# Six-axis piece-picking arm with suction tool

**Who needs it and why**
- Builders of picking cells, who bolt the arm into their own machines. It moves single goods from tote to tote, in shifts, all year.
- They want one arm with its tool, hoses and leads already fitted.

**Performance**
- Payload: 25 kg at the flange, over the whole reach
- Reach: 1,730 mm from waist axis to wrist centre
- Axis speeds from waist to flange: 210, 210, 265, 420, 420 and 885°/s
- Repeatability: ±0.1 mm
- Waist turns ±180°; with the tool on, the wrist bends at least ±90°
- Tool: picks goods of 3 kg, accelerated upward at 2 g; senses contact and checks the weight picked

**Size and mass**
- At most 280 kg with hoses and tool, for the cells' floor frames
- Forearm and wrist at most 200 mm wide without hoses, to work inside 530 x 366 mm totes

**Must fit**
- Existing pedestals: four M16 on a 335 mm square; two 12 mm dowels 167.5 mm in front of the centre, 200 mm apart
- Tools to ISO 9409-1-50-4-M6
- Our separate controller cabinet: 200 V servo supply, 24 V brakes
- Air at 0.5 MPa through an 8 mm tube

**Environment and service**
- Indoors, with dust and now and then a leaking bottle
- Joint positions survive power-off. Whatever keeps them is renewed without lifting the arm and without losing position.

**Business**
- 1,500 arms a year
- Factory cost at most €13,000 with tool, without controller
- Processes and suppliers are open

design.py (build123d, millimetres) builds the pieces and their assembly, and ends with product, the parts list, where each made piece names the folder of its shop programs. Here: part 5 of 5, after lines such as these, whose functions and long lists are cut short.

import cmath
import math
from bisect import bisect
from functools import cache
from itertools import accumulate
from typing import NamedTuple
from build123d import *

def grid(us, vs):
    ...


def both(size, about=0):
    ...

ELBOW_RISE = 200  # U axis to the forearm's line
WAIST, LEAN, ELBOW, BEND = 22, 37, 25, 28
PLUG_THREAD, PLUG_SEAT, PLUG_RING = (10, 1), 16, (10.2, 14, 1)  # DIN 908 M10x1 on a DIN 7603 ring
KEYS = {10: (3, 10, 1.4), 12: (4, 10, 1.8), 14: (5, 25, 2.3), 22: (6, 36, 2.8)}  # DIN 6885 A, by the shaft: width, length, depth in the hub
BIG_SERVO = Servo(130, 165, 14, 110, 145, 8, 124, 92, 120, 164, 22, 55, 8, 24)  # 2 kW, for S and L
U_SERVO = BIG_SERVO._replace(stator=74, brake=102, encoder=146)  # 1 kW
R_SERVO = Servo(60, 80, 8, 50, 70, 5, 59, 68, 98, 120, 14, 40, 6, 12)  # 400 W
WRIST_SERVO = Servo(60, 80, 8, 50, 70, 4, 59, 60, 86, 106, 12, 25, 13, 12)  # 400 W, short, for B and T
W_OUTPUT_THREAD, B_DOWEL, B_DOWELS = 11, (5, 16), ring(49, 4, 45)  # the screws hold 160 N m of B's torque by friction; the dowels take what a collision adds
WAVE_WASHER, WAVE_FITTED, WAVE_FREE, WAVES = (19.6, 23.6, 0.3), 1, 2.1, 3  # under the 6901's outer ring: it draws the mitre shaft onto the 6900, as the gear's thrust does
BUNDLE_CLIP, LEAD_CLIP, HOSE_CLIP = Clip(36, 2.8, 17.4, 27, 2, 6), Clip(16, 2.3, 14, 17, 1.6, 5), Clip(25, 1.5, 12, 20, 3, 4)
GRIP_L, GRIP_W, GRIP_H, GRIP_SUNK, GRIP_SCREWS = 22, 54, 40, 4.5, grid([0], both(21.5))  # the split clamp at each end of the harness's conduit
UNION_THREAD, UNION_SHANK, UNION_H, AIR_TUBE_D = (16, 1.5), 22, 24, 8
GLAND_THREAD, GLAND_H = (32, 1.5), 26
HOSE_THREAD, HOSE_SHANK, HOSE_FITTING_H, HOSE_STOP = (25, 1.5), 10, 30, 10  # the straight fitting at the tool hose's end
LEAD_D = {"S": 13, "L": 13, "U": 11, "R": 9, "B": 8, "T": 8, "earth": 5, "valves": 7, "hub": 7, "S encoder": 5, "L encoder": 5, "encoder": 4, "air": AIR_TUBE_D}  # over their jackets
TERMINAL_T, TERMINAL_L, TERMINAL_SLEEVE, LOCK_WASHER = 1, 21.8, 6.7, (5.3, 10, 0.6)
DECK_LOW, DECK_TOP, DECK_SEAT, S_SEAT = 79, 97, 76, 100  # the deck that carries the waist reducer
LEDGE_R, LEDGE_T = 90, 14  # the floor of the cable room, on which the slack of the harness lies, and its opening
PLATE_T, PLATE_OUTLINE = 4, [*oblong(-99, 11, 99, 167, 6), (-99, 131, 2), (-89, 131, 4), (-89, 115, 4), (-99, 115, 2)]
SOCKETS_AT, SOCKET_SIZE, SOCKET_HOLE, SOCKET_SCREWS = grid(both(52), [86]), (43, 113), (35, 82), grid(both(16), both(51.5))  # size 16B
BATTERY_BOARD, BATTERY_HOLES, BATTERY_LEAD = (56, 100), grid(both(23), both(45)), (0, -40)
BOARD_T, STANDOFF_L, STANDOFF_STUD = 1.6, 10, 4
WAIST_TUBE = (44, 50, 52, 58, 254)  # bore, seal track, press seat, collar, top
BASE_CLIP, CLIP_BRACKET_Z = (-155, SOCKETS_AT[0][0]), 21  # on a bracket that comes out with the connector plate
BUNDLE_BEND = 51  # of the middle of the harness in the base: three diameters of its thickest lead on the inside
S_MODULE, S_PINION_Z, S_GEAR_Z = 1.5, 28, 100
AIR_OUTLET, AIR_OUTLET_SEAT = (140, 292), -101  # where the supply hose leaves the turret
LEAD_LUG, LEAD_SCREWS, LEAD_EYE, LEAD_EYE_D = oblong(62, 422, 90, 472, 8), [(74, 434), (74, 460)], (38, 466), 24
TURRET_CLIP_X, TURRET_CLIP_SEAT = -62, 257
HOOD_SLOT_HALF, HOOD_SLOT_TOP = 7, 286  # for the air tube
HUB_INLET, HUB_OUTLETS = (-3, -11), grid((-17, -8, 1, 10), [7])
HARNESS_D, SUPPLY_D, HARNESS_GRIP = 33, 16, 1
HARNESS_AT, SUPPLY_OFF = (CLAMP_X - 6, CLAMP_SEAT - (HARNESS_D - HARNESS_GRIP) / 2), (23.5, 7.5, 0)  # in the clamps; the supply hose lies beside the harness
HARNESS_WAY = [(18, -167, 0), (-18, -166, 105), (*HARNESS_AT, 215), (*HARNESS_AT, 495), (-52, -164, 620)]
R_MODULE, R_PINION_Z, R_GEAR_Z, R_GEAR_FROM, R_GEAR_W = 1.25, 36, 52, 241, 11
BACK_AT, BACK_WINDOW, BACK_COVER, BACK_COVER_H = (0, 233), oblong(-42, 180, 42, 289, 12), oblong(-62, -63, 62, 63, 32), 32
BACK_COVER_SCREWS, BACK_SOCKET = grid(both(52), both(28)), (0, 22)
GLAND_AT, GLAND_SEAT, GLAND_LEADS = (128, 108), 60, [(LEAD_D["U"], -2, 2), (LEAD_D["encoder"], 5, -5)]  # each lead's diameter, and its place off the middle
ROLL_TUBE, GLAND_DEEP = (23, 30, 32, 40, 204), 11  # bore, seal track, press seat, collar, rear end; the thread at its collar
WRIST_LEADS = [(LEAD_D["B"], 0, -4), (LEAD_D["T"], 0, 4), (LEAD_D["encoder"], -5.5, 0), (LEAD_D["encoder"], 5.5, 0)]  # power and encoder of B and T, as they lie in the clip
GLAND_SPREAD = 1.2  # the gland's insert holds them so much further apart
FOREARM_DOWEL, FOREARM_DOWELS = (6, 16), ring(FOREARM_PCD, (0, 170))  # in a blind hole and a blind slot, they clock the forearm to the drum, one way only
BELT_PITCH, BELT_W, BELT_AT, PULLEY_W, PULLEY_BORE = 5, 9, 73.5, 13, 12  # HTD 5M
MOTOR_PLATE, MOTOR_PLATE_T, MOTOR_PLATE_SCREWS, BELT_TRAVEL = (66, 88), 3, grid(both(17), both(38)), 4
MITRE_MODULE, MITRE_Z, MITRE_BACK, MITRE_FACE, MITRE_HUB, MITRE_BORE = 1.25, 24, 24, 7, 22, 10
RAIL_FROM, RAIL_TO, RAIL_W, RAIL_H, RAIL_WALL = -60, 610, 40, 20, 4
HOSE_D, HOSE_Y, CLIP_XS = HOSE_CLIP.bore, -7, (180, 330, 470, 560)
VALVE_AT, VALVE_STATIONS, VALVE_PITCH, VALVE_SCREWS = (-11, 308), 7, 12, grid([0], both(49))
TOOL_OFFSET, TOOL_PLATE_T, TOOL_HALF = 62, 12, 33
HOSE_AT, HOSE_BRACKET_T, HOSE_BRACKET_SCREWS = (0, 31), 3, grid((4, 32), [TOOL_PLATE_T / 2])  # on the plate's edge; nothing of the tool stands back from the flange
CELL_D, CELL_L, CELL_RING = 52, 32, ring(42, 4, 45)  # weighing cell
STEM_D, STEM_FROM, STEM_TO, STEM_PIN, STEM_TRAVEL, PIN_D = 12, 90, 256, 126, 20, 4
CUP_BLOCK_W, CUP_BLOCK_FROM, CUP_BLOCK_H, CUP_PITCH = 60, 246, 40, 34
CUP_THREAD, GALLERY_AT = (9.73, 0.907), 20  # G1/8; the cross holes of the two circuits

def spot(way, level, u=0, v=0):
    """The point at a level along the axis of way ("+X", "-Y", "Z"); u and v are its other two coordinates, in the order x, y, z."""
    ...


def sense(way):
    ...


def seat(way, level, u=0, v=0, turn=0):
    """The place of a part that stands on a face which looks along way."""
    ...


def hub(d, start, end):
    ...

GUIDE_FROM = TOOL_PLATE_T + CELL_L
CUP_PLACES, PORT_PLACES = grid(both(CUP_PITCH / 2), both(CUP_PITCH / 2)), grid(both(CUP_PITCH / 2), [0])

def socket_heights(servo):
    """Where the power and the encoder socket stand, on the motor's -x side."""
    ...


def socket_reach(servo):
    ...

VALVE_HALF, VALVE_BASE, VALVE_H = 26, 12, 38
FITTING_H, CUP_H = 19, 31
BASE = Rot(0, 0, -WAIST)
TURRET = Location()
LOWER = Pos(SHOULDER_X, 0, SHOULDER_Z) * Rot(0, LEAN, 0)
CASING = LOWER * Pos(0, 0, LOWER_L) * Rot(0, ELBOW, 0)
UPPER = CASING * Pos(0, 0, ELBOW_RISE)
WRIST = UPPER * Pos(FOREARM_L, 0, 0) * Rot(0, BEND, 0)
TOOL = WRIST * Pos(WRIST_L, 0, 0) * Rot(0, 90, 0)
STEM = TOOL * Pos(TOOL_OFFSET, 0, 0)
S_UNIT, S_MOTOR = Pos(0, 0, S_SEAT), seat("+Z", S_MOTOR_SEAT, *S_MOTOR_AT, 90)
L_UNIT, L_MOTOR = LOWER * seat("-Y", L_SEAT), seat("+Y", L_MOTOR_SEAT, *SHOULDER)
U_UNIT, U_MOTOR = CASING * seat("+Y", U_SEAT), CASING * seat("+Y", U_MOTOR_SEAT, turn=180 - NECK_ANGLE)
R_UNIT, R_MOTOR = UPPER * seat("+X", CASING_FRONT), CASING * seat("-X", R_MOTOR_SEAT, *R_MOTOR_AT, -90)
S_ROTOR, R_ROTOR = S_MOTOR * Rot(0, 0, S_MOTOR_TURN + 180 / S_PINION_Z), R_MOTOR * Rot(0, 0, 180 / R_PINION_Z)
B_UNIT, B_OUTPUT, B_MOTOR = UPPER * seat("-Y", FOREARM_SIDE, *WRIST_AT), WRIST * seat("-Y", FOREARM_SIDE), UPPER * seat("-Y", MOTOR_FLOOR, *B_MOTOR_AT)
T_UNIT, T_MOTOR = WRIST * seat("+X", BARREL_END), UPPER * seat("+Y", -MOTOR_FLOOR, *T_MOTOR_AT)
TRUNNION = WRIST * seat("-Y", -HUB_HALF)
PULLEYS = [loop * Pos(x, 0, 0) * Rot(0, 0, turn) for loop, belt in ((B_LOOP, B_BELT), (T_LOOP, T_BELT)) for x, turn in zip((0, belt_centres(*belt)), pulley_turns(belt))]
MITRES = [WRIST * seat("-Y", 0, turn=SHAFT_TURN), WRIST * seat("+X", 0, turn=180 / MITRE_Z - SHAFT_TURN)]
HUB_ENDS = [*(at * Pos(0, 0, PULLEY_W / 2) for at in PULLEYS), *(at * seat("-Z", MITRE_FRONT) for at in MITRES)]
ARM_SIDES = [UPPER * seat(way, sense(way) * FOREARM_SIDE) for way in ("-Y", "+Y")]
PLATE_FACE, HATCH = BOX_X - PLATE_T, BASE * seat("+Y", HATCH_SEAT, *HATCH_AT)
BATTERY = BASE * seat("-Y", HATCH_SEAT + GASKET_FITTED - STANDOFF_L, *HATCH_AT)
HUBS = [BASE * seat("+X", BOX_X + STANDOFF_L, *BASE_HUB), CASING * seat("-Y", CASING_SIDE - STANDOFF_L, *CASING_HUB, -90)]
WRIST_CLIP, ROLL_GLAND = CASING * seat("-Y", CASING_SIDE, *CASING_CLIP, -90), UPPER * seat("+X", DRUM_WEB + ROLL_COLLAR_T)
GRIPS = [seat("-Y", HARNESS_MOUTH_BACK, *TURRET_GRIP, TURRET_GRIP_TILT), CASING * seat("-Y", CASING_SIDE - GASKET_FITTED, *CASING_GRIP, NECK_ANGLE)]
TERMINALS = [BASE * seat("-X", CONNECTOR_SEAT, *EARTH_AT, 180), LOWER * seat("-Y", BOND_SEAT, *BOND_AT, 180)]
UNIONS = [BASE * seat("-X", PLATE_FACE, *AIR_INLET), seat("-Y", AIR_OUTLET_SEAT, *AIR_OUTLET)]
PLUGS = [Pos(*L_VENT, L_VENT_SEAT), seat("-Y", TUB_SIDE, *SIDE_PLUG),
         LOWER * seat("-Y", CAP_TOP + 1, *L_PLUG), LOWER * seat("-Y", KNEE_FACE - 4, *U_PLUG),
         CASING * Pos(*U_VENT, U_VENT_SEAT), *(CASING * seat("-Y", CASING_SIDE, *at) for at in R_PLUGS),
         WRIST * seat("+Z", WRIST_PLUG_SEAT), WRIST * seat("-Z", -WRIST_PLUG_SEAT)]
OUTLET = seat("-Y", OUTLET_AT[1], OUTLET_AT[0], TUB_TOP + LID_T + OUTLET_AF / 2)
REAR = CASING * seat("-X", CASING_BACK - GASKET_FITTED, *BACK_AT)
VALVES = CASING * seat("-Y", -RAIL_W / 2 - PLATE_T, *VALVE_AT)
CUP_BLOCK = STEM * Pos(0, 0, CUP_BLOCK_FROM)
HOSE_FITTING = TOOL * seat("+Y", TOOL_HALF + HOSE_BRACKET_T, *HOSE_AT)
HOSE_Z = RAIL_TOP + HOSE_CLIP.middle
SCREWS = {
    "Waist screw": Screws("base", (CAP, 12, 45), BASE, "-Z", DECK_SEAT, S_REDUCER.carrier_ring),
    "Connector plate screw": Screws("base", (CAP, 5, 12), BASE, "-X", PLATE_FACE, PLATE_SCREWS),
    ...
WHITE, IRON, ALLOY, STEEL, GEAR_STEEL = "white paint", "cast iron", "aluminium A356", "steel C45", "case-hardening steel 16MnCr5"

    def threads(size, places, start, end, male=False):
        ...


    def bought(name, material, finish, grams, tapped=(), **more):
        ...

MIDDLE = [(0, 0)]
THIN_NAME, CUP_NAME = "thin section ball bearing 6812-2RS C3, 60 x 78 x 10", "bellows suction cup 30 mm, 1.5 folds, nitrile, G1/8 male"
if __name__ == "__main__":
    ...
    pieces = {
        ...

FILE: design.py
        **{f"{name} key": bought("parallel key DIN6885 A {0} x {0} x {1}".format(*KEYS[d]), STEEL, "bright steel", grams)
           for name, d, grams in (("Motor", BIG_SERVO.shaft, 10), ("Roll", R_SERVO.shaft, 5), ("Pulley", PULLEY_BORE, 1.1), ("Mitre", MITRE_BORE, 0.7))},
        "Waist pinion washer": bought("large washer DIN440 M8", "steel", "zinc steel", 13), "Roll pinion washer": bought("large washer DIN440 M5", "steel", "zinc steel", 4),
        "End washer": bought("repair washer 4.3 x 15 x 1.2, steel", "steel", "zinc steel", 1.5),
        "Plate washer": {"bought": "ISO7089 M4", "finish": "zinc steel"},
        "Wave washer": bought(f"wave spring washer for bearing 6901, 23.6 x 19.6 x 0.3, 30 N, free height {WAVE_FREE}", "spring steel", "bright steel", 0.3, flexible=True),
        "Mitre shim": bought("shim ring 10 x 16 x 0.5, steel, DIN 988", "steel", "bright steel", 0.5),
        "Mitre gear": bought("zerol mitre gear, module 1.25, 24 teeth, hardened and ground, bore 10 with keyway", "alloy steel", "bright steel", 34),
        "Small pulley": bought("timing pulley HTD 5M with one flange, 20 teeth, 9 mm belt, steel, bore 12 with keyway", "steel", "blackened steel", 58),
        "Large pulley": bought("flanged timing pulley HTD 5M, 25 teeth, 9 mm belt, steel, bore 12 with keyway", "steel", "blackened steel", 104),
        "B belt": bought("timing belt round-tooth 5 mm, 9 wide, endless, 625 long, 125 teeth", "rubber", "black rubber", 19, flexible=True),
        "T belt": bought("timing belt round-tooth 5 mm, 9 wide, endless, 425 long, 85 teeth", "rubber", "black rubber", 13, flexible=True),
        "Screw plug": bought("screw plug DIN908 M10x1, steel, hexagon socket 5", "mild steel S235", "zinc steel", 7, threads(PLUG_THREAD, MIDDLE, 0, -8, True)),
        "Plug ring": bought("flat sealing ring DIN 7603 10 x 14 x 1, copper, for M10", "copper", "copper", 0.6),
        "Standoff": bought("board pillar M3, 10 high, with a stud of 4", "brass", "brass", 2,
                           threads(3, MIDDLE, 0, -STANDOFF_STUD, True) + threads(3, MIDDLE, STANDOFF_L, STANDOFF_L - 6)),
        "Power socket": bought("heavy-duty modular bulkhead connector size 16B, 9 poles of 40 A and 24 poles of 10 A, 250 V, with earth, keyed", "aluminium", "light grey paint", 300),
        "Signal socket": bought("heavy-duty bulkhead connector size 16B, 40 poles, 10 A, keyed", "aluminium", "light grey paint", 260),
        "Earth terminal": bought("insulated crimp ring lug M5 with offset barrel, 6 mm2", "tinned copper", "yellow plastic", 1.6),
        "Lock washer": bought("serrated lock washer DIN 6798 A M5", "spring steel", "zinc steel", 0.3),
        "Bundle clip": bought("rubber-cushioned steel cable clamp 36 mm, long legs, M6", "steel", "zinc steel", 25),
        "Lead clip": bought("rubber-cushioned steel cable clamp 16 mm, long legs, M5", "steel", "zinc steel", 9),
        **{f"Conduit clamp {half}": bought("split conduit clamp for 33 mm conduit, two M4", "PA6", "black plastic", 15) for half in ("base", "cap")},
        "Cable tie": bought("cable tie 4.8 x 200, nylon, 220 N", "PA6", "black plastic", 1.4, flexible=True),
        "Air inlet": bought("push-in bulkhead union M16 x 1.5, 8 mm tube", "brass", "nickel", 42, threads(UNION_THREAD, MIDDLE, 0, -UNION_SHANK, True)),
        "Hose union": bought("push-in bulkhead union M16 x 1.5, 8 mm tube to 16 mm hose", "brass", "nickel", 68, threads(UNION_THREAD, MIDDLE, 0, -UNION_SHANK, True)),
        "Taper plug": bought("taper screw plug DIN906 M10x1, steel, hexagon socket 5", "mild steel S235", "zinc steel", 4, threads(PLUG_THREAD, MIDDLE, 0, -8, True)),
        "Wrist lead gland": bought("cable gland M32 x 1.5 with split four-hole insert", "PA6", "black plastic", 28, threads(GLAND_THREAD, MIDDLE, 0, -8, True)),
        "Motor lead gland": bought("cable gland M32 x 1.5 with two-hole insert", "PA6", "black plastic", 28, threads(GLAND_THREAD, MIDDLE, 0, -8, True)),
        "Valve socket": bought("circular panel connector M16 x 1.5, 12 poles, 24 V, with its plug", "brass", "nickel", 30, threads((16, 1.5), MIDDLE, 0, -8, True)),
        "Socket nut": bought("connector lock nut M16 x 1.5", "brass", "nickel", 4, threads((16, 1.5), MIDDLE, 0, 3.5)),
        "Grommet": bought("rubber grommet for a 24 mm hole in 4 mm plate", "rubber", "black rubber", 2),
        "Outlet cap": bought("push-in blanking plug 30 mm", "rubber", "black rubber", 8),
        "Hose clip": bought("P-clip 25 mm, nylon, 12 wide, M4", "PA6", "light grey plastic", 3),
        "Valve bank": bought("vacuum ejector manifold, 7 stations, 24 V 1 W solenoids, with flow sensors, CANopen node and one analogue input", "aluminium", "dark grey plastic", 520),
        "Hose fitting": bought("straight conduit fitting M25 x 1.5 for 25 mm hose", "PA6", "black plastic", 12, threads(HOSE_THREAD, MIDDLE, 0, -HOSE_SHANK, True)),
        "Hose nut": bought("conduit lock nut M25 x 1.5", "brass", "nickel", 12, threads(HOSE_THREAD, MIDDLE, 0, 5)),
        "Weighing cell": bought("flanged load cell 500 N and 30 N m, with overload stops to 5 kN and 120 N m, 24 V, with amplifier", "aluminium", "aluminium", 190,
                                threads(4, CELL_RING, 0, 10) + threads(4, CELL_RING, CELL_L, CELL_L - 10)),
        **{f"{name} dowel": bought("hardened dowel pin {} m6 x {}, steel, ISO 8734".format(*size), "steel", "ground steel", grams)
           for name, size, grams in (("Forearm", FOREARM_DOWEL, 3.5), ("Bend", B_DOWEL, 2.4))},
        "Tool dowel": {"bought": "ISO2338 6x12"}, "Cross pin": bought(f"centre-grooved pin ISO 8742 {PIN_D} x 30", "steel", "bright steel", 3),
        "Tube fitting": bought("push-in pneumatic fitting M5, 6 mm tube, straight", "brass", "nickel", 11, threads(5, MIDDLE, 0, -4, True)),
        "Cup fitting": bought(CUP_NAME, "brass", "nickel", 12, threads(CUP_THREAD, MIDDLE, 0, -7.5, True)),
        "Suction cup": bought(CUP_NAME, "rubber NBR", "dark green rubber", 4, flexible=True),
    }

    # ------------------------------------------------------------ bodies and joints
    def one(*names, copy=1):
        return [f"{name}-{copy}" for name in names]

    def each(name, *copies):
        return [f"{name}-{k}" for k in copies or range(1, len(SCREWS[name].places) + 1)]

    def housing(size, copy=1):
        return one(f"{size} stator", f"{size} brake", f"{size} encoder", copy=copy)

    def outer(axis):
        return [*one(f"{axis} reducer case", f"{axis} output seal"), *each(f"{axis} main bearing", 1, 2)]

    def plugs(*copies):
        return each("Plug ring", *copies) + each("Screw plug", *copies)

    def plate_washers(plate):
        count = len(MOTOR_PLATE_SCREWS)
        return each("Plate washer", *range(count * (plate - 1) + 1, count * plate + 1))

    def point(frame, *at):
        return [round(v, 3) for v in (frame * Pos(*at or (0, 0, 0))).position]

    def along(frame, way="+Z", length=1):
        return [round(v, 6) for v in (frame * Pos(spot(way, sense(way) * length))).position - frame.position]

    bodies = {
        "base": [*one("Base", "Waist tube", "Connector plate", "Battery board", "S reducer carrier", "Carrier O-ring", "Power socket", "Signal socket", "Air inlet", "Earth terminal",
                      "Lock washer", "Bundle clip", "Clip bracket", "Battery hatch", "Hatch gasket", "Connector gasket", "Hub board", "Taper plug"), "Socket nut-2", *each("Standoff", 1, 2, 3, 4, 5, 6)],
        "turret": [*one("Turret", "S reducer O-ring", "Thin bearing outer ring", "Thin bearing balls", "Waist seal", "Hose union", "Waist hood", "Turret lid", "Cable outlet",
                        "Outlet cap", "Turret side cover", "Lead bracket", "Grommet", "L reducer carrier", "Conduit clamp base", "Conduit clamp cap"), *outer("S"), *housing("2 kW"),
                   *housing("2 kW", 2), *each("Motor O-ring", 1, 2), "Carrier O-ring-2", "Bundle clip-2", *plugs(1, 2)],
        "lower arm": [*one("Lower arm", "L reducer O-ring", "U reducer carrier"), *outer("L"), "Carrier O-ring-3",
                      *each("Harness clamp", 1, 2), *one("Earth terminal", "Lock washer", copy=2), *each("Cable tie", 1, 2, 3), *plugs(3, 4)],
        "casing": [*one("Casing", "U reducer O-ring", "R reducer case", "Roll seal", "Lead clip", "Motor lead gland", "Casing cover", "Rear cover", "Valve socket", "Socket nut", "Rail",
                        "Valve plate", "Valve bank", "R reducer O-ring", "Roll O-ring", "Casing gasket", "Rear gasket"), *outer("U"), *housing("1 kW"), *housing("400 W"), "Motor O-ring-3", "Hub board-2",
                   *each("Standoff", 7, 8), *each("Hose clip", 1, 2, 3, 4), *one("Conduit clamp base", "Conduit clamp cap", copy=2), *plugs(5, 6, 7)],
        "forearm": [*one("Drum", "Roll tube", "Wrist lead gland", "Forearm", "R reducer output", "B belt", "T belt", "B reducer case"),
                    *one("Thin bearing outer ring", "Thin bearing balls", "Roll O-ring", copy=2), *each("Forearm dowel", 1, 2),
                    *housing("Wrist"), *housing("Wrist", 2), *each("Cover gasket", 1, 2), *each("Forearm cover", 1, 2), *each("Motor plate", 1, 2), *plate_washers(1), *plate_washers(2)],
        "wrist": [*one("Wrist housing", "Trunnion", "B reducer output", "T reducer case", "Trunnion O-ring", "Mitre seal", "Shaft bearing outer ring", "Pulley bearing outer ring"),
                  "Thin bearing inner ring-2", *one("Bend O-ring", "Wrist O-ring", "Washer ring", "Wave washer"), *each("Bend dowel", 1, 2, 3, 4), *plugs(8, 9)],
        "flange": one("Tool flange", "T reducer output", "Tool dowel", "Tool plate", "Hose bracket", "Hose fitting", "Hose nut", "Weighing cell", "Stem guide", "Stem spring"),
        "stem": [*one("Stem", "Cross pin", "Cup block"), *each("Tube fitting", 1, 2), *each("Cup fitting", 1, 2, 3, 4), *each("Suction cup", 1, 2, 3, 4)],
        "S input": one("S reducer input", "Centre gear", "Thin bearing inner ring"),
        "S rotor": one("2 kW rotor", "Motor key", "Waist pinion", "Waist pinion washer"),
        "L rotor": ["2 kW rotor-2", "Motor key-2", "L input gear-1"],
        "U rotor": ["1 kW rotor-1", "Motor key-3", "U input gear-1"],
        "R input": one("R reducer input", "Roll gear"),
        "R rotor": one("400 W rotor", "Roll key", "Roll pinion", "Roll pinion washer"),
        "B input": [*one("B reducer input", "Small pulley"), *one("Pulley key", "End washer", copy=2)],
        "B rotor": one("Wrist rotor", "Large pulley", "Pulley key", "End washer"),
        "T input": ["T reducer input-1", *one("Mitre gear", "Mitre shim", "Mitre key", copy=2), "End washer-6"],
        "mitre shaft": [*one("Mitre shaft", "Mitre gear", "Mitre shim", "Mitre key", "Shaft bearing inner ring", "Pulley bearing inner ring"), "Small pulley-2", "Pulley key-4",
                        *each("End washer", 4, 5)],
        "T rotor": [*one("Wrist rotor", "Large pulley", copy=2), *one("Pulley key", "End washer", copy=3)],
    }
    for name, group in SCREWS.items():
        bodies[group.body] += each(name)

    def hinge(name, on, moves, frame, way="+Z", limits=None, posed=0):
        return {"name": name, "type": "hinge", "on": on, "moves": moves, "at": point(frame), "axis": along(frame, way), **({"range": [v - posed for v in limits]} if limits else {})}

    # The ranges are those of the bare arm, and its controller keeps them.
    # The hoses have the slack for each of them. The tool clears the forearm up to B = 113 degrees, however T stands.
    # With it on, the cell's program keeps B within 105 degrees, and R and T together within 380; that is left out here
    joints = [
        hinge("S", "base", "turret", S_UNIT, "+Z", (-180, 180), WAIST),
        hinge("L", "turret", "lower arm", LOWER, "+Y", (-105, 155), LEAN),
        hinge("U", "lower arm", "casing", CASING, "+Y", (-160, 86), ELBOW),
        hinge("R", "casing", "forearm", R_UNIT, "+Z", (-200, 200)),
        hinge("B", "forearm", "wrist", WRIST, "+Y", (-150, 150), BEND),
        hinge("T", "wrist", "flange", TOOL, "+Z", (-455, 455)),
        {"name": "stem", "type": "slide", "on": "flange", "moves": "stem", "at": point(STEM, 0, 0, STEM_PIN), "axis": along(STEM, "-Z"), "range": [0, STEM_TRAVEL]},
        hinge("S input", "turret", "S input", S_UNIT), hinge("S rotor", "turret", "S rotor", S_MOTOR),
        hinge("L rotor", "turret", "L rotor", L_MOTOR), hinge("U rotor", "casing", "U rotor", U_MOTOR),
        hinge("R input", "casing", "R input", R_UNIT), hinge("R rotor", "casing", "R rotor", R_MOTOR, "-Z"),
        hinge("B input", "forearm", "B input", B_UNIT, "-Z"), hinge("B rotor", "forearm", "B rotor", B_MOTOR, "-Z"),
        hinge("T input", "wrist", "T input", T_UNIT), hinge("mitre shaft", "wrist", "mitre shaft", TRUNNION), hinge("T rotor", "forearm", "T rotor", T_MOTOR, "-Z"),
    ]
    couples = [
        {"follows": "S input", "drive": "S", "ratio": 35.75, "between": one("S reducer input", "S reducer carrier"), "unit": True},
        {"follows": "S rotor", "drive": "S input", "ratio": -S_GEAR_Z / S_PINION_Z, "between": one("Waist pinion", "Centre gear")},
        {"follows": "L rotor", "drive": "L", "ratio": -140, "between": one("L input gear", "L reducer case"), "unit": True},  # the carrier's spur gears and cranks turn the case
        {"follows": "U rotor", "drive": "U", "ratio": -105, "between": one("U input gear", "U reducer carrier"), "unit": True},
        {"follows": "R input", "drive": "R", "ratio": -50, "between": one("R reducer input", "R reducer output"), "unit": True},
        {"follows": "R rotor", "drive": "R input", "ratio": -R_GEAR_Z / R_PINION_Z, "between": one("Roll pinion", "Roll gear")},
        {"follows": "B input", "drive": "B", "ratio": -100, "between": one("B reducer input", "B reducer output"), "unit": True},
        {"follows": "B rotor", "drive": "B input", "between": one("Large pulley", "Small pulley"), "belt": "B belt-1"},
        {"follows": "T input", "drive": "T", "ratio": -50, "between": one("T reducer input", "T reducer output"), "unit": True},
        {"follows": "mitre shaft", "drive": "T input", "ratio": -1, "between": each("Mitre gear", 1, 2)},
        {"follows": "T rotor", "drive": "mitre shaft", "between": one("Large pulley", "Small pulley", copy=2), "belt": "T belt-1"},  # B turns this pulley too
    ]
    joins = [[a, b, "press"] for a, b in (
        one("Waist tube", "Base"), one("Roll tube", "Drum"), one("Waist seal", "Turret"), one("Roll seal", "Casing"), one("Outlet cap", "Cable outlet"),
        one("Thin bearing inner ring", "Centre gear"), ("Thin bearing inner ring-2", "Trunnion-1"), one("Mitre seal", "Trunnion"),
        one("Shaft bearing inner ring", "Mitre shaft"), one("Pulley bearing inner ring", "Mitre shaft"), one("Tool dowel", "Tool flange"), one("Cross pin", "Stem"),
        *grid(each("Forearm dowel", 1, 2), ["Drum-1"]), *grid(each("Bend dowel", 1, 2, 3, 4), ["B reducer output-1"]))]

    # ------------------------------------------------------------ cables
    FRAMES = {"base": BASE, "turret": TURRET, "lower arm": LOWER, "casing": CASING, "forearm": UPPER, "flange": TOOL, "stem": STEM}

    def cable(d, finish, *legs, bend=3.2):
        """A cable along straight runs through the legs' points (body, points in its frame). A corner is rounded to bend diameters, or to the radius that its point carries."""
        held, points, radii = zip(*[(body, Vector(point(FRAMES[body], *at[:3])), at[3] if at[3:] else bend * d) for body, *places in legs for at in places])
        runs = [b - a for a, b in zip(points, points[1:])]
        reach = [0, *(radius * math.tan(math.radians(a.get_angle(b)) / 2) for a, b, radius in zip(runs, runs[1:], radii[1:])), 0]
        room = [run.length / max(a + b, run.length) for run, a, b in zip(runs, reach, reach[1:])]
        reach = [0, *(wanted * min(a, b) for wanted, a, b in zip(reach[1:], room, room[1:])), 0]
        through = []
        for k, run in enumerate(runs):
            way = run.normalized()
            ends = [(held[k], points[k] + way * reach[k]), (held[k + 1], points[k + 1] - way * reach[k + 1])]
            through += [[body, [round(v, 2) for v in at], [round(v, 4) for v in way]] for body, at in ends[:1 + (run.length - reach[k] - reach[k + 1] > d / 2)]]
        through[-1] = through[-1] if (Vector(through[-1][1]) - points[-1]).length < 0.1 else [held[-1], list(points[-1]), through[-1][2]]
        return {"d": d, "finish": finish, "through": through}

    def lay(middle, offset):
        """A lead beside the middle line of a bundle: it keeps its place in the bundle round each corner."""
        points, offset, laid = [Vector(at[:3]) for at in middle], Vector(offset), []
        ways = [(b - a).normalized() for a, b in zip(points, points[1:])]
        for at, given, come, go in zip(points, middle, ways[:1] + ways, ways + ways[-1:]):
            radius = [r - offset.dot((go - come * come.dot(go)).normalized()) for r in given[3:]]
            offset = offset - come * (offset.dot(come + go) / come.dot(come + go))
            laid.append((*(at + offset), *radius))
        return laid

    def on(body, frame, *at):
        return point(FRAMES[body].inverse() * frame, *at)

    def socket(body, frame, servo, which, out=0):
        return on(body, frame, -socket_reach(servo) - out, 0, socket_heights(servo)[which])

    def hub(k, at, rise):
        """Straight up from a plug of a hub board."""
        return [on(("base", "casing")[k], HUBS[k], *at, BOARD_T + z) for z in (0, rise)]

    BLACK, GREY, EARTH, BLUE, CREAM = "black rubber", "grey plastic", "#9bb52a plastic", "#8fb4ee plastic", "#d9d8bd plastic"
    # The leads through the waist: colour, place in the bundle, and place in the conduit.
    WAIST_LEADS = {"S": (BLACK, (8, -8)), "L": (BLACK, (6.5, 9.4)), "U": (BLACK, (-3, -2.5), (6.5, 0.5)), "R": (BLACK, (-2, -13), (2.5, -9)), "B": (BLACK, (-12, -6), (-6.5, -4)),
                   "T": (BLACK, (-5.5, 7), (-2.5, 5)), "earth": (EARTH, (-9, -12), (-4.5, -10.5)), "valves": (GREY, (-13, 3), (-10, 3)), "hub": (GREY, (-2.4, 14), (4, 9.5)),
                   "S encoder": (GREY, (-12.5, 9)), "L encoder": (GREY, (-8.4, 12.9)), "air": (BLUE, (13.5, 1.5))}
    POWER, SIGNAL = (y for y, _ in SOCKETS_AT)
    INSERT_X, ON_LEDGE, SLACK_R = PLATE_FACE + 26, LEDGE_T + BUNDLE_CLIP.bore / 2, BUNDLE_BEND * (1 + math.sqrt(2))
    IN_BASE_CLIP, OVER_WAIST = CLIP_BRACKET_Z + PLATE_T + BUNDLE_CLIP.middle, TURRET_CLIP_SEAT + BUNDLE_CLIP.middle
    # Under the waist tube the leads lie loose, nearly once round the cable room, so that a metre of each shares the waist's half turn.
    SLACK = [(0, 0, DECK_SEAT + 14), *((*at, ON_LEDGE, BUNDLE_BEND) for at in ((0, 0), (-2 * BUNDLE_BEND, 0), (-2 * BUNDLE_BEND, SLACK_R - BUNDLE_BEND))),
             *((*at, ON_LEDGE, SLACK_R) for at in ((-BUNDLE_BEND, SLACK_R), (SLACK_R, SLACK_R), (SLACK_R, -SLACK_R), (-BUNDLE_BEND, -SLACK_R))),
             (-BUNDLE_BEND - SLACK_R - POWER, POWER, IN_BASE_CLIP, BUNDLE_BEND)]
    FROM_POWER = [(-181, POWER, IN_BASE_CLIP, BUNDLE_BEND), (-210, POWER, 64, BUNDLE_BEND), (INSERT_X, POWER, 64)], []
    IN_TUBE, TO_TAIL, TO_FRONT = [(0, 0, WAIST_TUBE[4] - 18)], (0, 0, OVER_WAIST, 36.5), (0, 0, HOOD_SLOT_TOP - 6, 38)

    def to_base_clip(x, *own):
        """The lead leaves the bundle at x, behind the base's clip."""
        return [(x, POWER, IN_BASE_CLIP)], own

    def from_turret_clip(x, *own):
        return [TO_TAIL, (x, 0, OVER_WAIST)], own

    def to_conduit(name, x, corner):
        across, out = WAIST_LEADS[name][2]
        mouth = [on("turret", GRIPS[0], inward, across, GRIP_H / 2 + out) for inward in (-28, -12)]
        return from_turret_clip(x, corner, *mouth)

    def waist_lead(name, below, above):
        """Through the base's clip, the slack and the waist tube. below, above: how the bundle's middle line runs on, and the lead's own points beyond."""
        colour, place, *_ = WAIST_LEADS[name]
        low, high = ([*lay(start + middle, (*place, 0)), *own] for start, (middle, own) in ((SLACK, below), (IN_TUBE, above)))
        return cable(LEAD_D[name], colour, ("base", *low[::-1]), ("turret", *high))

    def from_conduit(across, out, far):
        return [on("casing", GRIPS[1], x, across, GRIP_H / 2 + out) for x in (12, far)]

    def wrist_lead(k, colour, before, straight, after):
        """Through the casing's clip, once round its hollow neck to take up the roll, and along the roll tube to its gland. straight: how far it runs so before the clip and after the gland."""
        d, y, z = WRIST_LEADS[k]
        loop = [(ROLL_TUBE[4], 0, ELBOW_RISE), *((*at, NECK_BEND) for at in NECK_LOOP), (145, -69, 238, ROLL_BEND), (146, -95, 266, ROLL_BEND),
                (*on("casing", WRIST_CLIP, -36, 0, LEAD_CLIP.middle), ROLL_BEND), on("casing", WRIST_CLIP, straight[0], 0, LEAD_CLIP.middle)]
        gland = [on("forearm", ROLL_GLAND, y * GLAND_SPREAD, z * GLAND_SPREAD, x) for x in (-GLAND_DEEP, straight[1])]
        return cable(d, colour, ("casing", *before, *lay(loop, (0, y, z))[::-1]), ("forearm", *gland, *after))

    def elbow_lead(k, inside, outside):
        return [on("casing", CASING * seat("+Y", GLAND_SEAT, *GLAND_AT), *GLAND_LEADS[k][1:], z) for z in (-inside, outside)]

    def plugged(body, frame, servo, which, out):
        return [socket(body, frame, servo, which, far) for far in (out, 0)]

    def signal_pole(x, z):
        return [(x, SIGNAL, z), (INSERT_X, SIGNAL, z)]

    def eye(off, *ys):
        return [(LEAD_EYE[0] + off, y, LEAD_EYE[1]) for y in ys]

    def from_hose(x, z, far):
        return [on("flange", HOSE_FITTING, x, -z, HOSE_STOP), (*on("flange", HOSE_FITTING, x, -z, -far), 20)]

    def coil(k):
        """From an ejector once round the valve bank, and into the tool hose."""
        y, z, hose = VALVES_Y - 7 * k, VALVE_AT[1] - VALVE_PITCH * (k - 2), (HOSE_Y + 7 * (1 - k), HOSE_Z)
        return ("casing", (VALVE_AT[0] + VALVE_HALF + 5, VALVES_Y, z), (58 - 8 * k, VALVES_Y, z), (50 - 8 * k, y, 250), (-42, y, 246), (-62, y, 310), (-42, y, 376), (22, y, 376),
                (44, hose[0] - 24 - 4 * k, 358), (56, *hose), (84, *hose))

    VALVES_Y, SUPPLY_WAY = -RAIL_W / 2 - PLATE_T - VALVE_H + 12, lay(HARNESS_WAY[::-1], SUPPLY_OFF)[::-1]
    ROLL_BEND, NECK_BEND = 28.5, 40  # of the middle of the wrist leads
    # The wrist leads are rated for a twist of 360 degrees a metre; their loose turn in the neck spreads the forearm's roll
    NECK_LOOP = [(169, 0, ELBOW_RISE), (82, -2, 109), (57, -4, 37), (148, 22, 30), (197, 38, 125)]

    # Rails, all from the controller's cabinet:
    #   three-phase 200 V from six servo amplifiers by the power socket, in one unbroken lead to each motor. S and L: 12 A rated, 36 A peak, 4 x 2.5 mm2; U: 17 A peak, 4 x 1.5 mm2;
    #   these nine phases lie on the 40 A poles. R, B and T: 2.8 A rated, 8.5 A peak, 4 x 0.75 and 4 x 0.5 mm2, on nine of the 10 A poles;
    #   24 V 3 A from the brake unit, on twelve more, one switched pair to each brake in its motor's lead; the two-channel stop circuit drops the amplifiers' contactors and these pairs;
    #   5 V 1 A and six serial pairs from the encoder board, by the signal socket and the two hub boards to each encoder; the battery board holds their turn counts at 3.6 V;
    #   24 V 1 A and a CANopen pair from the I/O unit, by the signal socket and the valve socket to the valve bank's bus node. They take six of the socket's twelve poles: 24 V for
    #   the valves, 24 V for node and sensors, 0 V, CAN high, CAN low and the screen. The node works the seven ejector valves, reads their flow sensors, and feeds and reads the
    #   weighing cell by three cores through the tool hose.
    # Breaker and overload protection are the cabinet's and the amplifiers'. The earth lead bonds the base, a 6 mm2 lead the lower arm, and each motor's earth core its link.
    # Air at 0.5 MPa goes from the inlet through the waist to the turret's union, and by the supply hose to the ejectors; two of the blue tubes take their vacuum to the cups.
    # Each lead is torsion-rated robot cable, and is clipped or clamped on both sides of every joint that it crosses.
    # The leads run on inside the harness's conduit, and the tubes and the cell's lead inside the tool hose, where they are not drawn
    cables = [
        # earth, battery, and the leads through the waist
        cable(6, EARTH, ("base", *(on("base", TERMINALS[0], x, 0, TERMINAL_SLEEVE / 2) for x in (TERMINAL_L, 60)), (-320, -150, 140), (-350, -110, 3), (-400, -100, 3)), bend=5),
        cable(4, "red plastic", ("base", *(on("base", BATTERY, *BATTERY_LEAD, BOARD_T + z) for z in (0, 26)), (-176, 68, 150), (-174, -50, 150), (-206, -50, 146),
                                 *signal_pole(-206, 118))),  # its loop lets the hatch come away
        waist_lead("S", FROM_POWER, from_turret_clip(-45, (-185, 13, 292), (-177, -86, 294), (-81, -55, 290), *plugged("turret", S_MOTOR, BIG_SERVO, 0, 27))),
        waist_lead("L", FROM_POWER, from_turret_clip(-82, (-135, 45, 299), (-182, 4, 275), (-157, -51, 284), (-41, -35, 285), *eye(2.5, -38, 44),
                                                     *plugged("turret", L_MOTOR, BIG_SERVO, 0, 43))),
        waist_lead("U", FROM_POWER, to_conduit("U", -115, (-107, -117, 268))),
        waist_lead("R", FROM_POWER, to_conduit("R", -94, (-100, -111, 261))),
        waist_lead("B", FROM_POWER, to_conduit("B", -94, (-116, -112, 252))),
        waist_lead("T", FROM_POWER, to_conduit("T", -129, (-113, -131, 261))),
        waist_lead("earth", FROM_POWER, to_conduit("earth", -80, (-94, -109, 252))),
        waist_lead("valves", to_base_clip(-180, *signal_pole(-201, 80)), to_conduit("valves", -104, (-141, -117, 252))),
        waist_lead("hub", to_base_clip(-176, *signal_pole(-207, 60)), to_conduit("hub", -146, (-114, -130, 270))),
        waist_lead("air", to_base_clip(-207, *(on("base", UNIONS[0], 0, 0, z) for z in (-47, 14 - UNION_SHANK))),
                   ([TO_FRONT, (53, 0, TO_FRONT[2])], [(AIR_OUTLET[0], -66, AIR_OUTLET[1]), on("turret", UNIONS[1], 0, 0, 14 - UNION_SHANK)])),

        # the base's hub board, and the encoders of S and L
        cable(6, GREY, ("base", *hub(0, HUB_INLET, 34), *signal_pole(-204, 100))),
        waist_lead("S encoder", to_base_clip(-170, *hub(0, HUB_OUTLETS[2], 28)[::-1]),
                   from_turret_clip(-91, (-84, 45, 283), (-64, 18, 311), *plugged("turret", S_MOTOR, BIG_SERVO, 1, 24))),
        waist_lead("L encoder", to_base_clip(-176, *hub(0, HUB_OUTLETS[3], 51)[::-1]),
                   from_turret_clip(-85, (-83, 47, 270), (-35, 32, 311), *eye(-6.7, -5, 58), *plugged("turret", L_MOTOR, BIG_SERVO, 1, 17))),
        # the conduit, and the earth lead that leaves it for the lower arm
        cable(HARNESS_D, BLACK, ("turret", *(on("turret", GRIPS[0], x, 0, GRIP_H / 2) for x in (-12, 12, 70)), (136, -180, 402)), ("lower arm", *HARNESS_WAY, (-24, -183, 725)),
              ("casing", (37, -180, 44), *(on("casing", GRIPS[1], x, 0, GRIP_H / 2) for x in (-58, -12, 12))), bend=7),
        cable(5, EARTH, ("lower arm", (-42, -163, 176), (-70, -160, 160), *(on("lower arm", TERMINALS[1], x, 0, TERMINAL_SLEEVE / 2) for x in (44, TERMINAL_L)))),
        # from the conduit to U, R, the valve socket and the hub board; encoders of U and R
        cable(LEAD_D["U"], BLACK, ("casing", *from_conduit(-0.5, 0.5, 78), (185, -38, 183), *elbow_lead(0, 28, 71), *plugged("casing", U_MOTOR, U_SERVO, 0, 10))),
        cable(LEAD_D["R"], BLACK, ("casing", *from_conduit(6.5, -7, 31), (161, -76, 175), *plugged("casing", R_MOTOR, R_SERVO, 0, 27))),
        cable(LEAD_D["valves"], GREY, ("casing", *from_conduit(10.5, 0, 42), (116, -33, 200), *(on("casing", REAR, *BACK_SOCKET, z) for z in (8, BACK_COVER_H - 8)))),
        cable(LEAD_D["hub"], GREY, ("casing", *from_conduit(-8, 7, 18), (223, -119, 204), *hub(1, HUB_INLET, 24)[::-1])),
        cable(LEAD_D["encoder"], GREY, ("casing", *hub(1, HUB_OUTLETS[0], 16), (203, -114, 230), (172, -62, 195), *elbow_lead(1, 11, 44), *plugged("casing", U_MOTOR, U_SERVO, 1, 13))),
        cable(LEAD_D["encoder"], GREY, ("casing", *hub(1, HUB_OUTLETS[1], 18), (211, -121, 214), (151, -68, 193), (128, -38, 197), *plugged("casing", R_MOTOR, R_SERVO, 1, 15))),
        # power and encoders of B and T
        wrist_lead(0, BLACK, from_conduit(-1, 10, 77), (12, 26), plugged("forearm", B_MOTOR, WRIST_SERVO, 0, 30)),
        wrist_lead(1, BLACK, from_conduit(-8.5, -5.5, 18), (43, 27), [(485, 0, 26), (548, -1, 38), *plugged("forearm", T_MOTOR, WRIST_SERVO, 0, 14)]),
        wrist_lead(2, GREY, [*hub(1, HUB_OUTLETS[2], 17), (243, -115, 209)], (31, 28), plugged("forearm", B_MOTOR, WRIST_SERVO, 1, 22)),
        wrist_lead(3, GREY, [*hub(1, HUB_OUTLETS[3], 17), (241, -110, 209)], (12, 27), [(429, 14, -11), (545, 32, -35), *plugged("forearm", T_MOTOR, WRIST_SERVO, 1, 8)]),
        # dress pack: supply hose, valve lead, vacuum tubes, the cell's lead, and the tool hose with its free loop of 1060
        cable(SUPPLY_D, BLACK, ("turret", *(on("turret", UNIONS[1], 0, 0, z) for z in (UNION_H - 14, 84)), (154, -190, 361)),
              ("lower arm", *SUPPLY_WAY[:-1], (-29, -156, 596), (-15, -216, 680), (-8, -214, 765)),
              ("casing", (12, -110, 130), (VALVE_AT[0], -36, 205), (VALVE_AT[0], -36, VALVE_AT[1] - VALVE_STATIONS * VALVE_PITCH / 2 - 12)), bend=8),
        cable(8, BLACK, ("casing", on("casing", REAR, *BACK_SOCKET, BACK_COVER_H + 16), (22, 0, 211), (22, -74, 208), (94, -74, 208), (86, -81, 267), (64, -46, 264),
                         (40, -32, 262), (VALVE_AT[0] + VALVE_HALF + 2, -30, 262))),
        *(cable(6, BLUE, coil(k), bend=7) for k in range(3)),
        cable(4, GREY, ("casing", (VALVE_AT[0] + VALVE_HALF + 2, -32, HOSE_Z - 7), (60, -32, HOSE_Z - 7), (60, HOSE_Y, HOSE_Z - 7), (84, HOSE_Y, HOSE_Z - 7))),
        cable(HOSE_D, BLACK, ("casing", (84, HOSE_Y, HOSE_Z), (640, HOSE_Y, HOSE_Z), (740, 10, 390)),
              ("flange", (-200, 330, -170), (-110, 480, -40), *(on("flange", HOSE_FITTING, 0, 0, z) for z in (250, HOSE_STOP))), bend=5),
        cable(6, CREAM, ("flange", *from_hose(-4, 3, 36), (10, 0, 130)), ("stem", *((*PORT_PLACES[0], z) for z in (190, CUP_BLOCK_FROM - FITTING_H))), bend=8),
        cable(6, CREAM, ("flange", *from_hose(4, 3, 36), (16, 16, 100), (70, 30, 155)), ("stem", *((*PORT_PLACES[1], z) for z in (195, CUP_BLOCK_FROM - FITTING_H))), bend=8),
        cable(4, GREY, ("flange", *from_hose(0, -3, TOOL_HALF + HOSE_BRACKET_T), (TOOL_OFFSET - CELL_D / 2 + 3, 0, TOOL_PLATE_T + CELL_L / 2))),
    ]

    # ------------------------------------------------------------ order of assembly
    def put(copies, frame, way, travel):
        return {"put": copies, "from": along(frame, way), "travel": travel}

    def drive_in(*names, beyond=20):
        return [put(each(name), SCREWS[name].frame, SCREWS[name].way, SCREWS[name].size[2] + beyond) for name in names]

    def plug_up(*copies):
        return [put(each(name, *copies), PLUGS[copies[0] - 1], "+Z", 20) for name in ("Plug ring", "Screw plug")]

    def group(name, first, *steps):
        return {"group": name, "steps": [{"put": first}, *steps]}

    def thin_bearing_(copy):
        return one("Thin bearing outer ring", "Thin bearing inner ring", "Thin bearing balls", copy=copy)

    def unit(axis):
        return [*outer(axis), f"{axis} reducer carrier-1"]

    def servo_(size, copy=1):
        return [*housing(size, copy), f"{size} rotor-{copy}"]

    def earth(copy, screw):
        return [*(put([f"{name}-{copy}"], TERMINALS[copy - 1], "+Z", 20) for name in ("Earth terminal", "Lock washer")), *drive_in(screw)]

    def grip(copy, screws_):
        return [*(put([f"Conduit clamp {half}-{copy}"], GRIPS[copy - 1], "+Z", 50) for half in ("base", "cap")), *drive_in(screws_)]

    def keyed(hub_, key, end, frame, screw):
        """A key into its shaft, the hub over it, then the end's washer and screw."""
        return [put([key], frame, "+X", 10), put([hub_], HUB_ENDS[end - 1], "+Z", 20), put([f"End washer-{end}"], HUB_ENDS[end - 1], "+Z", 15), *drive_in(screw)]

    def belt_drive(axis, copy, frame, driven):
        """The belt is hung on the motor's pulley, and goes with it onto the open side of the driven one; the plate's screws are tightened once it is taut."""
        first = 2 * copy - 1
        return [*keyed(f"Small pulley-{copy}", f"Pulley key-{first + 1}", first + 1, PULLEYS[first], driven),
                group(f"{axis} motor", servo_("Wrist", copy), put([f"Motor plate-{copy}"], frame, "-Z", 40), *drive_in(f"{axis} motor screw"),
                      *keyed(f"Large pulley-{copy}", f"Pulley key-{first}", first, PULLEYS[first - 1], f"{axis} rotor end screw"), {"put": [f"{axis} belt-1"], "in_place": "wound"}),
                put([f"@{axis} motor"], frame, "-Z", 140), put(plate_washers(copy), frame, "-Z", 30), *drive_in(f"{axis} plate screw")]

    order = [
        {"put": ["Base-1"]},
        put(["Waist tube-1"], BASE, "-Z", 260),
        group("turret", ["Turret-1"], put(["Waist seal-1"], TURRET, "+Z", 80),
              group("waist reducer", [*unit("S"), "S reducer input-1"], put(["S reducer O-ring-1"], TURRET, "+Z", 40), put(["Carrier O-ring-1"], TURRET, "-Z", 20),
                    put(["Centre gear-1"], TURRET, "+Z", 30), *drive_in("Centre gear screw"), put(thin_bearing_(1), TURRET, "+Z", 20)),
              put(["@waist reducer"], TURRET, "-Z", 90), *drive_in("Turret screw")),
        put(["@turret"], TURRET, "+Z", 170), *drive_in("Waist screw"),
        group("S motor", servo_("2 kW"), put(["Motor O-ring-1"], S_MOTOR, "-Z", 70), put(["Motor key-1"], S_ROTOR, "+X", 20), put(["Waist pinion-1"], S_MOTOR, "-Z", 60),
              put(["Waist pinion washer-1"], S_MOTOR, "-Z", 20), *drive_in("Waist pinion screw")),
        {"put": ["@S motor"], "path": [[0, 0, 134], [0, 220, 0]]}, *drive_in("S motor screw"),
        *plug_up(1), *plug_up(2), put(["Taper plug-1"], BASE, "-Y", 20),
        group("shoulder reducer", unit("L"), put(["Carrier O-ring-2"], L_UNIT, "-Z", 20)), put(["@shoulder reducer"], L_UNIT, "+Z", 120), *drive_in("L carrier screw"),
        put(["L reducer O-ring-1"], L_UNIT, "+Z", 40),
        group("L motor", servo_("2 kW", 2), put(["Motor O-ring-2"], L_MOTOR, "-Z", 70), put(["Motor key-2"], L_MOTOR, "+X", 20), put(["L input gear-1"], L_MOTOR, "-Z", 60),
              *drive_in("L input screw")),
        put(["@L motor"], L_MOTOR, "+Z", 190), *drive_in("L motor screw"),
        put(["Lower arm-1"], L_UNIT, "+Z", 100), *drive_in("Shoulder screw"), *plug_up(3, 4),
        group("casing", ["Casing-1"], group("elbow reducer", unit("U"), put(["U reducer O-ring-1"], U_UNIT, "+Z", 40), put(["Carrier O-ring-3"], U_UNIT, "-Z", 20)),
              put(["@elbow reducer"], U_UNIT, "-Z", 60), *drive_in("Elbow screw"), put(["Roll seal-1"], UPPER, "+X", 100),
              group("roll reducer", one("R reducer case", "R reducer output", "R reducer input"), put(["R reducer O-ring-1"], UPPER, "-X", 50),
                    put(["Roll O-ring-2"], UPPER, "+X", 20), put(["Roll gear-1"], UPPER, "-X", 20), *drive_in("Roll gear screw")),
              put(["@roll reducer"], UPPER, "+X", 80), *drive_in("R reducer screw"),
              group("R motor", servo_("400 W"), put(["Roll O-ring-1"], R_MOTOR, "-Z", 50), put(["Roll key-1"], R_ROTOR, "+X", 20), put(["Roll pinion-1"], R_MOTOR, "-Z", 50),
                    put(["Roll pinion washer-1"], R_MOTOR, "-Z", 20), *drive_in("Roll pinion screw")),
              put(["@R motor"], R_MOTOR, "+Z", 170), *drive_in("R motor screw")),
        put(["@casing"], CASING, "+Y", 60), *drive_in("U carrier screw"),
        group("U motor", servo_("1 kW"), put(["Motor O-ring-3"], U_MOTOR, "-Z", 70), put(["Motor key-3"], U_MOTOR, "+X", 20), put(["U input gear-1"], U_MOTOR, "-Z", 60),
              *drive_in("U input screw")),
        put(["@U motor"], U_MOTOR, "+Z", 150), *drive_in("U motor screw"),
        group("drum", ["Drum-1"], put(["Roll tube-1"], UPPER, "+X", 240), put(["Wrist lead gland-1"], UPPER, "+X", 110), put(each("Forearm dowel", 1, 2), UPPER, "+X", 20)),
        put(["@drum"], UPPER, "+X", 130), *drive_in("Drum screw"),
        put(["Forearm-1"], UPPER, "+X", 40), *drive_in("Forearm screw"), put(["Wrist housing-1"], UPPER, "+X", 110),
        group("bend reducer", one("B reducer case", "B reducer output", "B reducer input"), put(each("Bend dowel", 1, 2, 3, 4), B_OUTPUT, "+Z", 20),
              put(["Bend O-ring-1"], B_OUTPUT, "+Z", 20)),
        put(["@bend reducer"], UPPER, "+Y", 50), *drive_in("B reducer screw"), put(["Washer ring-1"], UPPER, "-Y", 100), *drive_in("B output screw"),
        group("trunnion", ["Trunnion-1"], put(thin_bearing_(2), TRUNNION, "-Z", 40), put(["Trunnion O-ring-1"], TRUNNION, "-Z", 20), put(["Mitre seal-1"], TRUNNION, "+Z", 20),
              put(["Wave washer-1"], TRUNNION, "+Z", 20),
              group("mitre shaft", ["Mitre shaft-1"], put(one("Pulley bearing outer ring", "Pulley bearing inner ring"), TRUNNION, "-Z", 60)),
              put(["@mitre shaft"], TRUNNION, "+Z", 60), put(one("Shaft bearing outer ring", "Shaft bearing inner ring"), TRUNNION, "-Z", 25),
              put(["Mitre shim-1"], TRUNNION, "-Z", 20), *keyed("Mitre gear-1", "Mitre key-1", 5, MITRES[0], "Shaft gear end screw")),
        put(["@trunnion"], TRUNNION, "+Z", 70), *drive_in("Trunnion screw"),
        group("flange reducer", one("T reducer case", "T reducer output", "T reducer input"), put(["Wrist O-ring-1"], T_UNIT, "-Z", 50),
              put(["Mitre shim-2"], T_UNIT, "-Z", 20), *keyed("Mitre gear-2", "Mitre key-2", 6, MITRES[1], "T input end screw")),
        put(["@flange reducer"], T_UNIT, "+Z", 60), *drive_in("T reducer screw"), put(["Tool flange-1"], T_UNIT, "+Z", 20), *drive_in("Flange screw"),
        *plug_up(9), *plug_up(8),
        *belt_drive("T", 2, T_MOTOR, "Shaft pulley end screw"), *belt_drive("B", 1, B_MOTOR, "B input end screw"),  # the T motor is plugged before the B motor goes in behind it
        *(put([f"{name}-{k}"], at, "+Z", 40) for k, at in enumerate(ARM_SIDES, 1) for name in ("Cover gasket", "Forearm cover")), *drive_in("Near cover screw", "Far cover screw"),
        put(["Connector gasket-1"], BASE, "-X", 50),
        group("connector plate", ["Connector plate-1"], put(one("Power socket", "Signal socket", "Air inlet"), BASE, "-X", 40), *drive_in("Socket screw"),
              put(["Socket nut-2"], BASE, "+X", 30), put(each("Standoff", 5, 6), BASE, "+X", 20), put(["Hub board-1"], BASE, "+X", 30), *drive_in("Base hub screw"),
              put(["Clip bracket-1"], BASE, "+X", 30), *drive_in("Clip bracket screw"), put(["Bundle clip-1"], BASE, "+Z", 30), *drive_in("Base clip screw")),
        put(["@connector plate"], BASE, "-X", 120), *drive_in("Connector plate screw"), *earth(1, "Earth screw"), *earth(2, "Bonding screw"),
        group("hatch", ["Battery hatch-1"], put(each("Standoff", 1, 2, 3, 4), BATTERY, "+Z", 20), put(["Battery board-1"], BATTERY, "+Z", 30), *drive_in("Battery board screw")),
        put(["Hatch gasket-1"], HATCH, "+Z", 50), put(["@hatch"], HATCH, "+Z", 50), *drive_in("Hatch screw"),
        put(["Bundle clip-2"], TURRET, "+Z", 50), *drive_in("Turret clip screw"), *grip(1, "Turret conduit screw"), put(["Hose union-1"], TURRET, "-Y", 40),
        {"put": ["Waist hood-1"], "path": [[0, 0, 9], [-5, -7.8, 0], [0, 0, 140]]}, *drive_in("Hood screw"),  # before the S motor is plugged
        group("lid", ["Turret lid-1"], put(["Cable outlet-1"], TURRET, "+Z", 20), *drive_in("Outlet screw"), put(["Outlet cap-1"], OUTLET, "+Z", 20), *drive_in("Blanking screw")),
        put(["@lid"], TURRET, "+Z", 60), *drive_in("Lid screw"), put(["Turret side cover-1"], TURRET, "-Y", 20), *drive_in("Side cover screw"),
        group("lead bracket", ["Lead bracket-1"], put(["Grommet-1"], TURRET, "+Y", 20)), put(["@lead bracket"], TURRET, "-X", 80), *drive_in("Lead bracket screw"),
        put(each("Harness clamp", 1, 2), LOWER, "-Y", 50), *drive_in("Clamp screw"), {"put": each("Cable tie", 1, 2, 3), "in_place": "tied"},
        *plug_up(5), *plug_up(6, 7), put(["Motor lead gland-1"], CASING, "+Y", 40), put(["Casing gasket-1"], CASING, "-Y", 50),
        *grip(2, "Casing conduit screw"), put(["Lead clip-1"], CASING, "-Y", 30), *drive_in("Lead clip screw"),
        put(each("Standoff", 7, 8), CASING, "-Y", 40), put(["Hub board-2"], CASING, "-Y", 40), *drive_in("Casing hub screw"),
        put(["Casing cover-1"], CASING, "-Y", 50), *drive_in("Casing cover screw"),
        group("rear cover", ["Rear cover-1"], put(["Valve socket-1"], REAR, "+Z", 20), put(["Socket nut-1"], REAR, "-Z", 40)),
        put(["Rear gasket-1"], REAR, "+Z", 40), put(["@rear cover"], REAR, "+Z", 40), *drive_in("Rear cover screw"),
        put(["Rail-1"], CASING, "+Z", 30), *drive_in("Rail screw"), put(each("Hose clip", 1, 2, 3, 4), CASING, "+Z", 20), *drive_in("Clip screw"),
        put(["Valve plate-1"], VALVES, "+Z", 30), *drive_in("Valve plate screw", beyond=RAIL_W + 10),
        put(["Valve bank-1"], VALVES, "+Z", 30), *drive_in("Valve screw"),
        put(["Tool dowel-1"], TOOL, "+Z", 20),
        group("tool", ["Tool plate-1"], put(["Weighing cell-1"], TOOL, "+Z", 20), *drive_in("Cell screw"),
              group("hose bracket", ["Hose bracket-1"], put(["Hose fitting-1"], TOOL, "+Y", 20), put(["Hose nut-1"], TOOL, "-Y", 20)),
              put(["@hose bracket"], TOOL, "+Y", 20), *drive_in("Hose bracket screw"),
              put(["Stem guide-1"], TOOL, "+Z", 20), *drive_in("Guide screw"), put(["Stem spring-1"], TOOL, "+Z", 110), put(["Stem-1"], TOOL, "+Z", 70),
              put(["Cross pin-1"], TOOL, "-Y", 40),
              group("cup block", ["Cup block-1"], *drive_in("Gallery plug"), put(each("Tube fitting", 1, 2), TOOL, "-Z", 20),
                    *(put(one("Cup fitting", "Suction cup", copy=k), TOOL, "+Z", 40) for k in (1, 2, 3, 4))),
              put(["@cup block"], TOOL, "+Z", 40), *drive_in("Stem screw")),
        put(["@tool"], TOOL, "+Z", 30), *drive_in("Tool screw"),
    ]

    def drive(joint, size, copy, rated, peak, speed, **more):
        return {"joint": joint, "by": one(f"{size} stator", f"{size} rotor", copy=copy), "rated": rated, "peak": peak, "speed": speed, "brake": True, **more}

    product = {
        "name": "Six-axis piece-picking arm with suction tool",
        "yearly": 1500,
        "pieces": pieces,
        "bodies": bodies,
        "joins": joins,
        "joints": joints,
        "couples": couples,
        "stops": [{"joint": "stem", "at": end, "between": one("Cross pin", "Stem guide")} for end in (0, STEM_TRAVEL)],
        "springs": [{"copy": "Stem spring-1", "from": ["flange", point(STEM, 0, 0, GUIDE_FROM)], "to": ["stem", point(STEM, 0, 0, STEM_FROM)]}],
        "drives": [drive("S", "2 kW", 1, 900, 2400, 210), drive("L", "2 kW", 2, 1000, 2500, 210), drive("U", "1 kW", 1, 412, 1029, 265),
                   drive("R", "400 W", 1, 64, 200, 420), drive("B", "Wrist", 1, 52, 107, 420), drive("T", "Wrist", 2, 32, 73, 885, **{"with": "B"})],
        # The flange bears the arm's rated load, of which tool and goods are a part. This tool is rated for goods of 3 kg: its four cups pull 250 N,
        # and the weighing cell's signal ends a descent within the stem's travel.
        "tools": [{"on": "Tool flange-1", "at": point(TOOL), "payload_kg": 25}],
        "cables": cables,
        "order": order,
        "show": [{"move": {"L": 3, "U": -1, "B": -2, "stem": 14}, "seconds": 0.6},
                 {"move": {"L": -26, "U": -4, "B": 30, "stem": 0}, "seconds": 1},
                 {"move": {"S": -75, "L": -18, "U": -16, "R": 35, "B": 34, "T": 90}, "seconds": 1.4},
                 {"move": {"L": 8, "U": -14, "R": 0, "B": 6}, "seconds": 0.9},
                 {"move": {"S": -40, "L": -24, "U": -8, "R": -25, "B": 32, "T": -90}, "seconds": 1.3},
                 {"move": {"S": 0, "L": 0, "U": 0, "R": 0, "B": 0, "T": 0}, "seconds": 1.2}],
        "spec": {"grams": 256000,
                 "volts": 200, "mates": [["Tool flange-1", "PCD 50"]],
                 "loads": [{"on": "Tool flange-1", "newtons": 245, "way": [0, 0, -1], "at": point(TOOL)},
                           {"on": "Cup block-1", "newtons": 90, "way": [0, 0, -1], "at": point(CUP_BLOCK, 0, 0, CUP_BLOCK_H)}],  # 3 kg, lifted at 2 g
                 # The 0.9 bar is a vacuum
                 "flows": [{"of": "air", "bar": 0.9, "bore": 2.5, "in": point(CUP_BLOCK, x, 0, -2), "out": point(CUP_BLOCK, x, CUP_PITCH / 2, CUP_BLOCK_H + 2)}
                           for x in both(CUP_PITCH / 2)]},
        "stands": False,
        "mounted": ["Base-1"],
    }
